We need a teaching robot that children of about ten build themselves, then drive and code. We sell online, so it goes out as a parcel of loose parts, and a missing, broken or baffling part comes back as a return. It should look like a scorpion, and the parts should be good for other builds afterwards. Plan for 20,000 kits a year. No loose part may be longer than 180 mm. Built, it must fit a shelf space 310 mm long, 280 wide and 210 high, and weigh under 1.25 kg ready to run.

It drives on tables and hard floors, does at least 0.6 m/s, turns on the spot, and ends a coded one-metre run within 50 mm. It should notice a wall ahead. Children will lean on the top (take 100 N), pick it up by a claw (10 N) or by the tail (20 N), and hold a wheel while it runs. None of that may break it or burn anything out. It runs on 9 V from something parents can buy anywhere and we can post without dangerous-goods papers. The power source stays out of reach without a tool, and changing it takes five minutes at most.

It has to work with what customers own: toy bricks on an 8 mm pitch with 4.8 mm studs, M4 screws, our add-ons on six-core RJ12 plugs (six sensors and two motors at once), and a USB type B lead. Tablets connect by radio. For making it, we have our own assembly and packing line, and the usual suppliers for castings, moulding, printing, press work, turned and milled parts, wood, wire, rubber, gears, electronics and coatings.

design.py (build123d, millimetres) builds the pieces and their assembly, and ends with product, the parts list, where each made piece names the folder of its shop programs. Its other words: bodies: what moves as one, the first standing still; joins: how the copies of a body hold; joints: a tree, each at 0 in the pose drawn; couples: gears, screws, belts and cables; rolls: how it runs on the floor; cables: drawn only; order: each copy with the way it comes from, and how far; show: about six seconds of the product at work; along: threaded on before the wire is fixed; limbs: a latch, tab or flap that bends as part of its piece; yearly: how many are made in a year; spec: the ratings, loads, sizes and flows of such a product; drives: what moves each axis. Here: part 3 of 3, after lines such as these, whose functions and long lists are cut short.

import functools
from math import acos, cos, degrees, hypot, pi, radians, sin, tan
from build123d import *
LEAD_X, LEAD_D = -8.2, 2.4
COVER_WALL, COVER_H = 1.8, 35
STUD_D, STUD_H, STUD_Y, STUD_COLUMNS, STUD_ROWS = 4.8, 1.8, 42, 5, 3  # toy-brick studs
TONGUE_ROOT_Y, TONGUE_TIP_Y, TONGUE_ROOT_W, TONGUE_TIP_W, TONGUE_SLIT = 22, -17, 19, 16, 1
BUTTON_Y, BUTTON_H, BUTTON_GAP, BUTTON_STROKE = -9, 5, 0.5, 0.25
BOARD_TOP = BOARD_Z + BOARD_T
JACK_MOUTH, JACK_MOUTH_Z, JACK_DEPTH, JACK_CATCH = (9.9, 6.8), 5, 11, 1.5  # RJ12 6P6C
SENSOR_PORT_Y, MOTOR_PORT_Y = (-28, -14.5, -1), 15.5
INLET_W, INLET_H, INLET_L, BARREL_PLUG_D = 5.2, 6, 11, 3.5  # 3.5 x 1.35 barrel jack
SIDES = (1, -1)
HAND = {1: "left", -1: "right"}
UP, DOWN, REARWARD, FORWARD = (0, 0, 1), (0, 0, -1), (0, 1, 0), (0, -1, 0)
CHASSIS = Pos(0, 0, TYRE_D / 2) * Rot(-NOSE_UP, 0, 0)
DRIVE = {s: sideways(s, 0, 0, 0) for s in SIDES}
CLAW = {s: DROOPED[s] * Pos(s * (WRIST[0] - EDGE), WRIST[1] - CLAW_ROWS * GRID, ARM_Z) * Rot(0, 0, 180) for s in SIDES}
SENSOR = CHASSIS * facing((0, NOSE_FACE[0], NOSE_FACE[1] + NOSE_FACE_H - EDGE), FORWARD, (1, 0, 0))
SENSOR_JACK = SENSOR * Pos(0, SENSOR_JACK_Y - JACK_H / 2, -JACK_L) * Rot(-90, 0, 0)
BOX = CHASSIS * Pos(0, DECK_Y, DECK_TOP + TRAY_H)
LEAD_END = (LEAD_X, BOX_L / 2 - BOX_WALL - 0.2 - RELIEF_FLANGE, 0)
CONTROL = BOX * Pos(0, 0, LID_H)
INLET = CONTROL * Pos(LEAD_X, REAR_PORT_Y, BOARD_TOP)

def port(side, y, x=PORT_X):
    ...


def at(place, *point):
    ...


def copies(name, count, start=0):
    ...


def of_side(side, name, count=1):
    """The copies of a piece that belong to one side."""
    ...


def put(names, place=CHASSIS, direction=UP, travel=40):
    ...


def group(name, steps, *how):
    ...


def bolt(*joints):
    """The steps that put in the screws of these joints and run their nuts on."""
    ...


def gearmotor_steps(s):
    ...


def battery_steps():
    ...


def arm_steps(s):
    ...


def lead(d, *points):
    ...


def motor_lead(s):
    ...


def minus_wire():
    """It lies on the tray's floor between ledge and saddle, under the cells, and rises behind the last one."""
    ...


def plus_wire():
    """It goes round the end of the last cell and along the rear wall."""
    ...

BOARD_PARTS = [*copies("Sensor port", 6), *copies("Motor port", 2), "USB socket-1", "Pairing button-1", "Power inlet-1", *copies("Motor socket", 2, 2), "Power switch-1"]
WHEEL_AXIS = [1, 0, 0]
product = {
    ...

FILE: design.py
    "limbs": [{"name": "user button", "of": "Controller cover-1", "box": [[-TONGUE_ROOT_W / 2, TONGUE_TIP_Y, BOARD_TOP], [TONGUE_ROOT_W / 2, TONGUE_ROOT_Y, COVER_H]],
               "at": at(CONTROL, 0, TONGUE_ROOT_Y, COVER_H - 1), "axis": WHEEL_AXIS, "range": [0, round(degrees((BUTTON_GAP + BUTTON_STROKE) / (TONGUE_ROOT_Y - BUTTON_Y)), 1)]}],
    "rolls": {"along": list(FORWARD), "wheels": [["left wheel", "Tyre-1"], ["right wheel", "Tyre-2"], ["caster", "Caster ball-1"]]},
    # Supply: six AA cells, 9 V and 1.5 ohm when fresh, by the barrel plug to the slide switch and a reverse-polarity FET. The switch cuts the drives, with or without USB.
    # When both motors start with all lamps lit, fresh cells sag to 5.7 V and give 2.2 A; the tracks are sized for 4.8 A.
    # Motor rail 9 V behind a resettable 2 A fuse: one DRV8231 (4.5 to 33 V, 3.7 A) for each gearmotor, by two cores of its six-core lead, and one for each orange port.
    # Each bridge limits its motor to 0.85 A, which gives 0.2 N m at a wheel whose tyre slips at 0.11. A blocked motor takes 3.2 W (2.5 W at its rating),
    # and a resettable 0.75 A fuse on its encoder board opens as it warms.
    # Logic rail 5 V, 0.8 A, from a step-up and a step-down stage (2.5 V in at the least; the bridges let go at 4.2 V): processor, lamps, buzzer, ports and both encoders
    # (four cores of the motor leads). The cells and USB each feed it through a fuse and a diode, so neither reaches the other. A TVS array guards the USB socket's lines.
    # Radio rail 3.3 V, 0.05 A, from the 5 V rail; it is also the bridges' reference.
    # The ultrasonic sensor takes 5 V, 0.5 A with its lamps lit, and its signals by the flat RJ12 lead from the middle left port.
    # The controller holds the lamps of all sensors together to 0.5 A, which leaves 0.3 A of the logic rail for the rest.
    "cables": [
        lead(2.5, (SENSOR_JACK, (0, 3, JACK_MOUTH_Z), REARWARD), (CHASSIS, (0, -18, 51), (0, 0.15, -1)), (CHASSIS, (12, -13, 34), (1, 0, -0.1)),
             (CHASSIS, (30, -13, 40), (1, 0.1, 0.4)), (CHASSIS, (41, -1, 42), (0.15, 1, -0.1)), (CHASSIS, (47, 17, 36), (0.6, 0.8, -0.1)),
             (CHASSIS, (56, 28, 45), (0, 0.3, 1)), (port(1, SENSOR_PORT_Y[1]), (0, 3, JACK_MOUTH_Z), FORWARD)),
        *[motor_lead(s) for s in SIDES],
        lead(LEAD_D, (BOX, LEAD_END, REARWARD), (BOX, (LEAD_X, 65, 0), REARWARD), (BOX, (LEAD_X, 76, 10.6), UP), (INLET, (0, 12, INLET_H / 2), FORWARD)),
        minus_wire(), plus_wire(),
    ],
    "order": [
        put(copies("Side beam", 2)),
        *group("rear bracket", [
            put("U bracket-1"), *group("caster", [put("Caster cup-1"), put("Caster ball-1"), put("Caster plug-1")], CHASSIS, DOWN), *bolt("caster")], CHASSIS, REARWARD),
        *bolt("left bracket", "right bracket"),
        *[step for s in SIDES for step in (put(of_side(s, "Motor gusset"), DRIVE[s]), *bolt(f"{HAND[s]} gusset"))],
        *group("deck", [put("Deck-1"), put(copies("Clinch nut", 4), CHASSIS, DOWN, 10)]),
        *bolt("deck"),
        *[step for s in SIDES for step in (*group(f"{HAND[s]} gearmotor", gearmotor_steps(s), CHASSIS, DOWN), *bolt(f"{HAND[s]} motor"))],
        put(copies("Motor plug", 2), CHASSIS, REARWARD, 15),
        *group("tail", [
            put("Rear plate-1"), put(["Left tail foot-1", "Right tail foot-1"]), *bolt("outer feet", "inner feet"),
            put(copies("Tail strut", 2)), *bolt("left strut", "right strut"),
            *group("sting", [put("Tail tip-1"), *bolt("sting")]), *bolt("left tip", "right tip")], CHASSIS, REARWARD),
        *bolt("left cheek", "right cheek"),
        *group("nose", [
            put("Cross beam-1"), put("Nose guard-1", CHASSIS, DOWN), *bolt("nose"),
            *group("sensor", [
                put("Sensor board-1", SENSOR), *[put(of_side(s, "Transducer can") + of_side(s, "Transducer core"), SENSOR) for s in SIDES],
                put("Sensor jack-1", SENSOR, DOWN), put("Sensor plug-1", SENSOR, DOWN, 15)], SENSOR, REARWARD),
            *bolt("sensor")], CHASSIS, FORWARD),
        *[step for s in SIDES for step in (*group(f"{HAND[s]} arm", arm_steps(s)), *bolt(f"{HAND[s]} fender"))],
        *[step for s in SIDES for step in (
            *group(f"{HAND[s]} wheel", [put(of_side(s, "Rim"), DRIVE[s]), put(of_side(s, "Tyre"), DRIVE[s], UP, 30)], DRIVE[s], UP, 30), put(of_side(s, "Wheel screw"), DRIVE[s], UP, 20))],
        # These last steps are also a change of cells: four screws, all from above, into the deck's captive nuts
        *group("battery box", battery_steps()),
        *group("controller", [
            put("Controller base-1"), *group("fitted board", [put("Controller board-1"), put(BOARD_PARTS[:-2], travel=15), put(BOARD_PARTS[-2:], travel=15)]),
            put("Controller cover-1"), put(copies("Controller screw", 4), CHASSIS, DOWN, 15)]),
        *bolt("stack"),
        put(copies("Motor plug", 2, 2), CHASSIS, REARWARD, 15), put("Power plug-1", CHASSIS, REARWARD, 15), put("Sensor plug-2", DRIVE[1], UP, 20),
    ],
    "show": [{"light": True, "seconds": 0.6}, {"move": {"roll": 300}, "seconds": 2}, {"move": {"roll": -100}, "seconds": 2}, {"move": {"roll": 0}, "seconds": 1.4}],
    "spec": {"grams": 1100, "volts": 9, "loads": [
        {"on": "Controller cover-1", "newtons": 100, "way": list(DOWN), "at": at(CONTROL, 0, STUD_Y, COVER_H)},
        {"on": "Claw-1", "newtons": 10, "way": list(UP), "at": at(CLAW[1], 0, 0, 0)}, {"on": "Tail tip-1", "newtons": 20, "way": list(UP)}]},
}
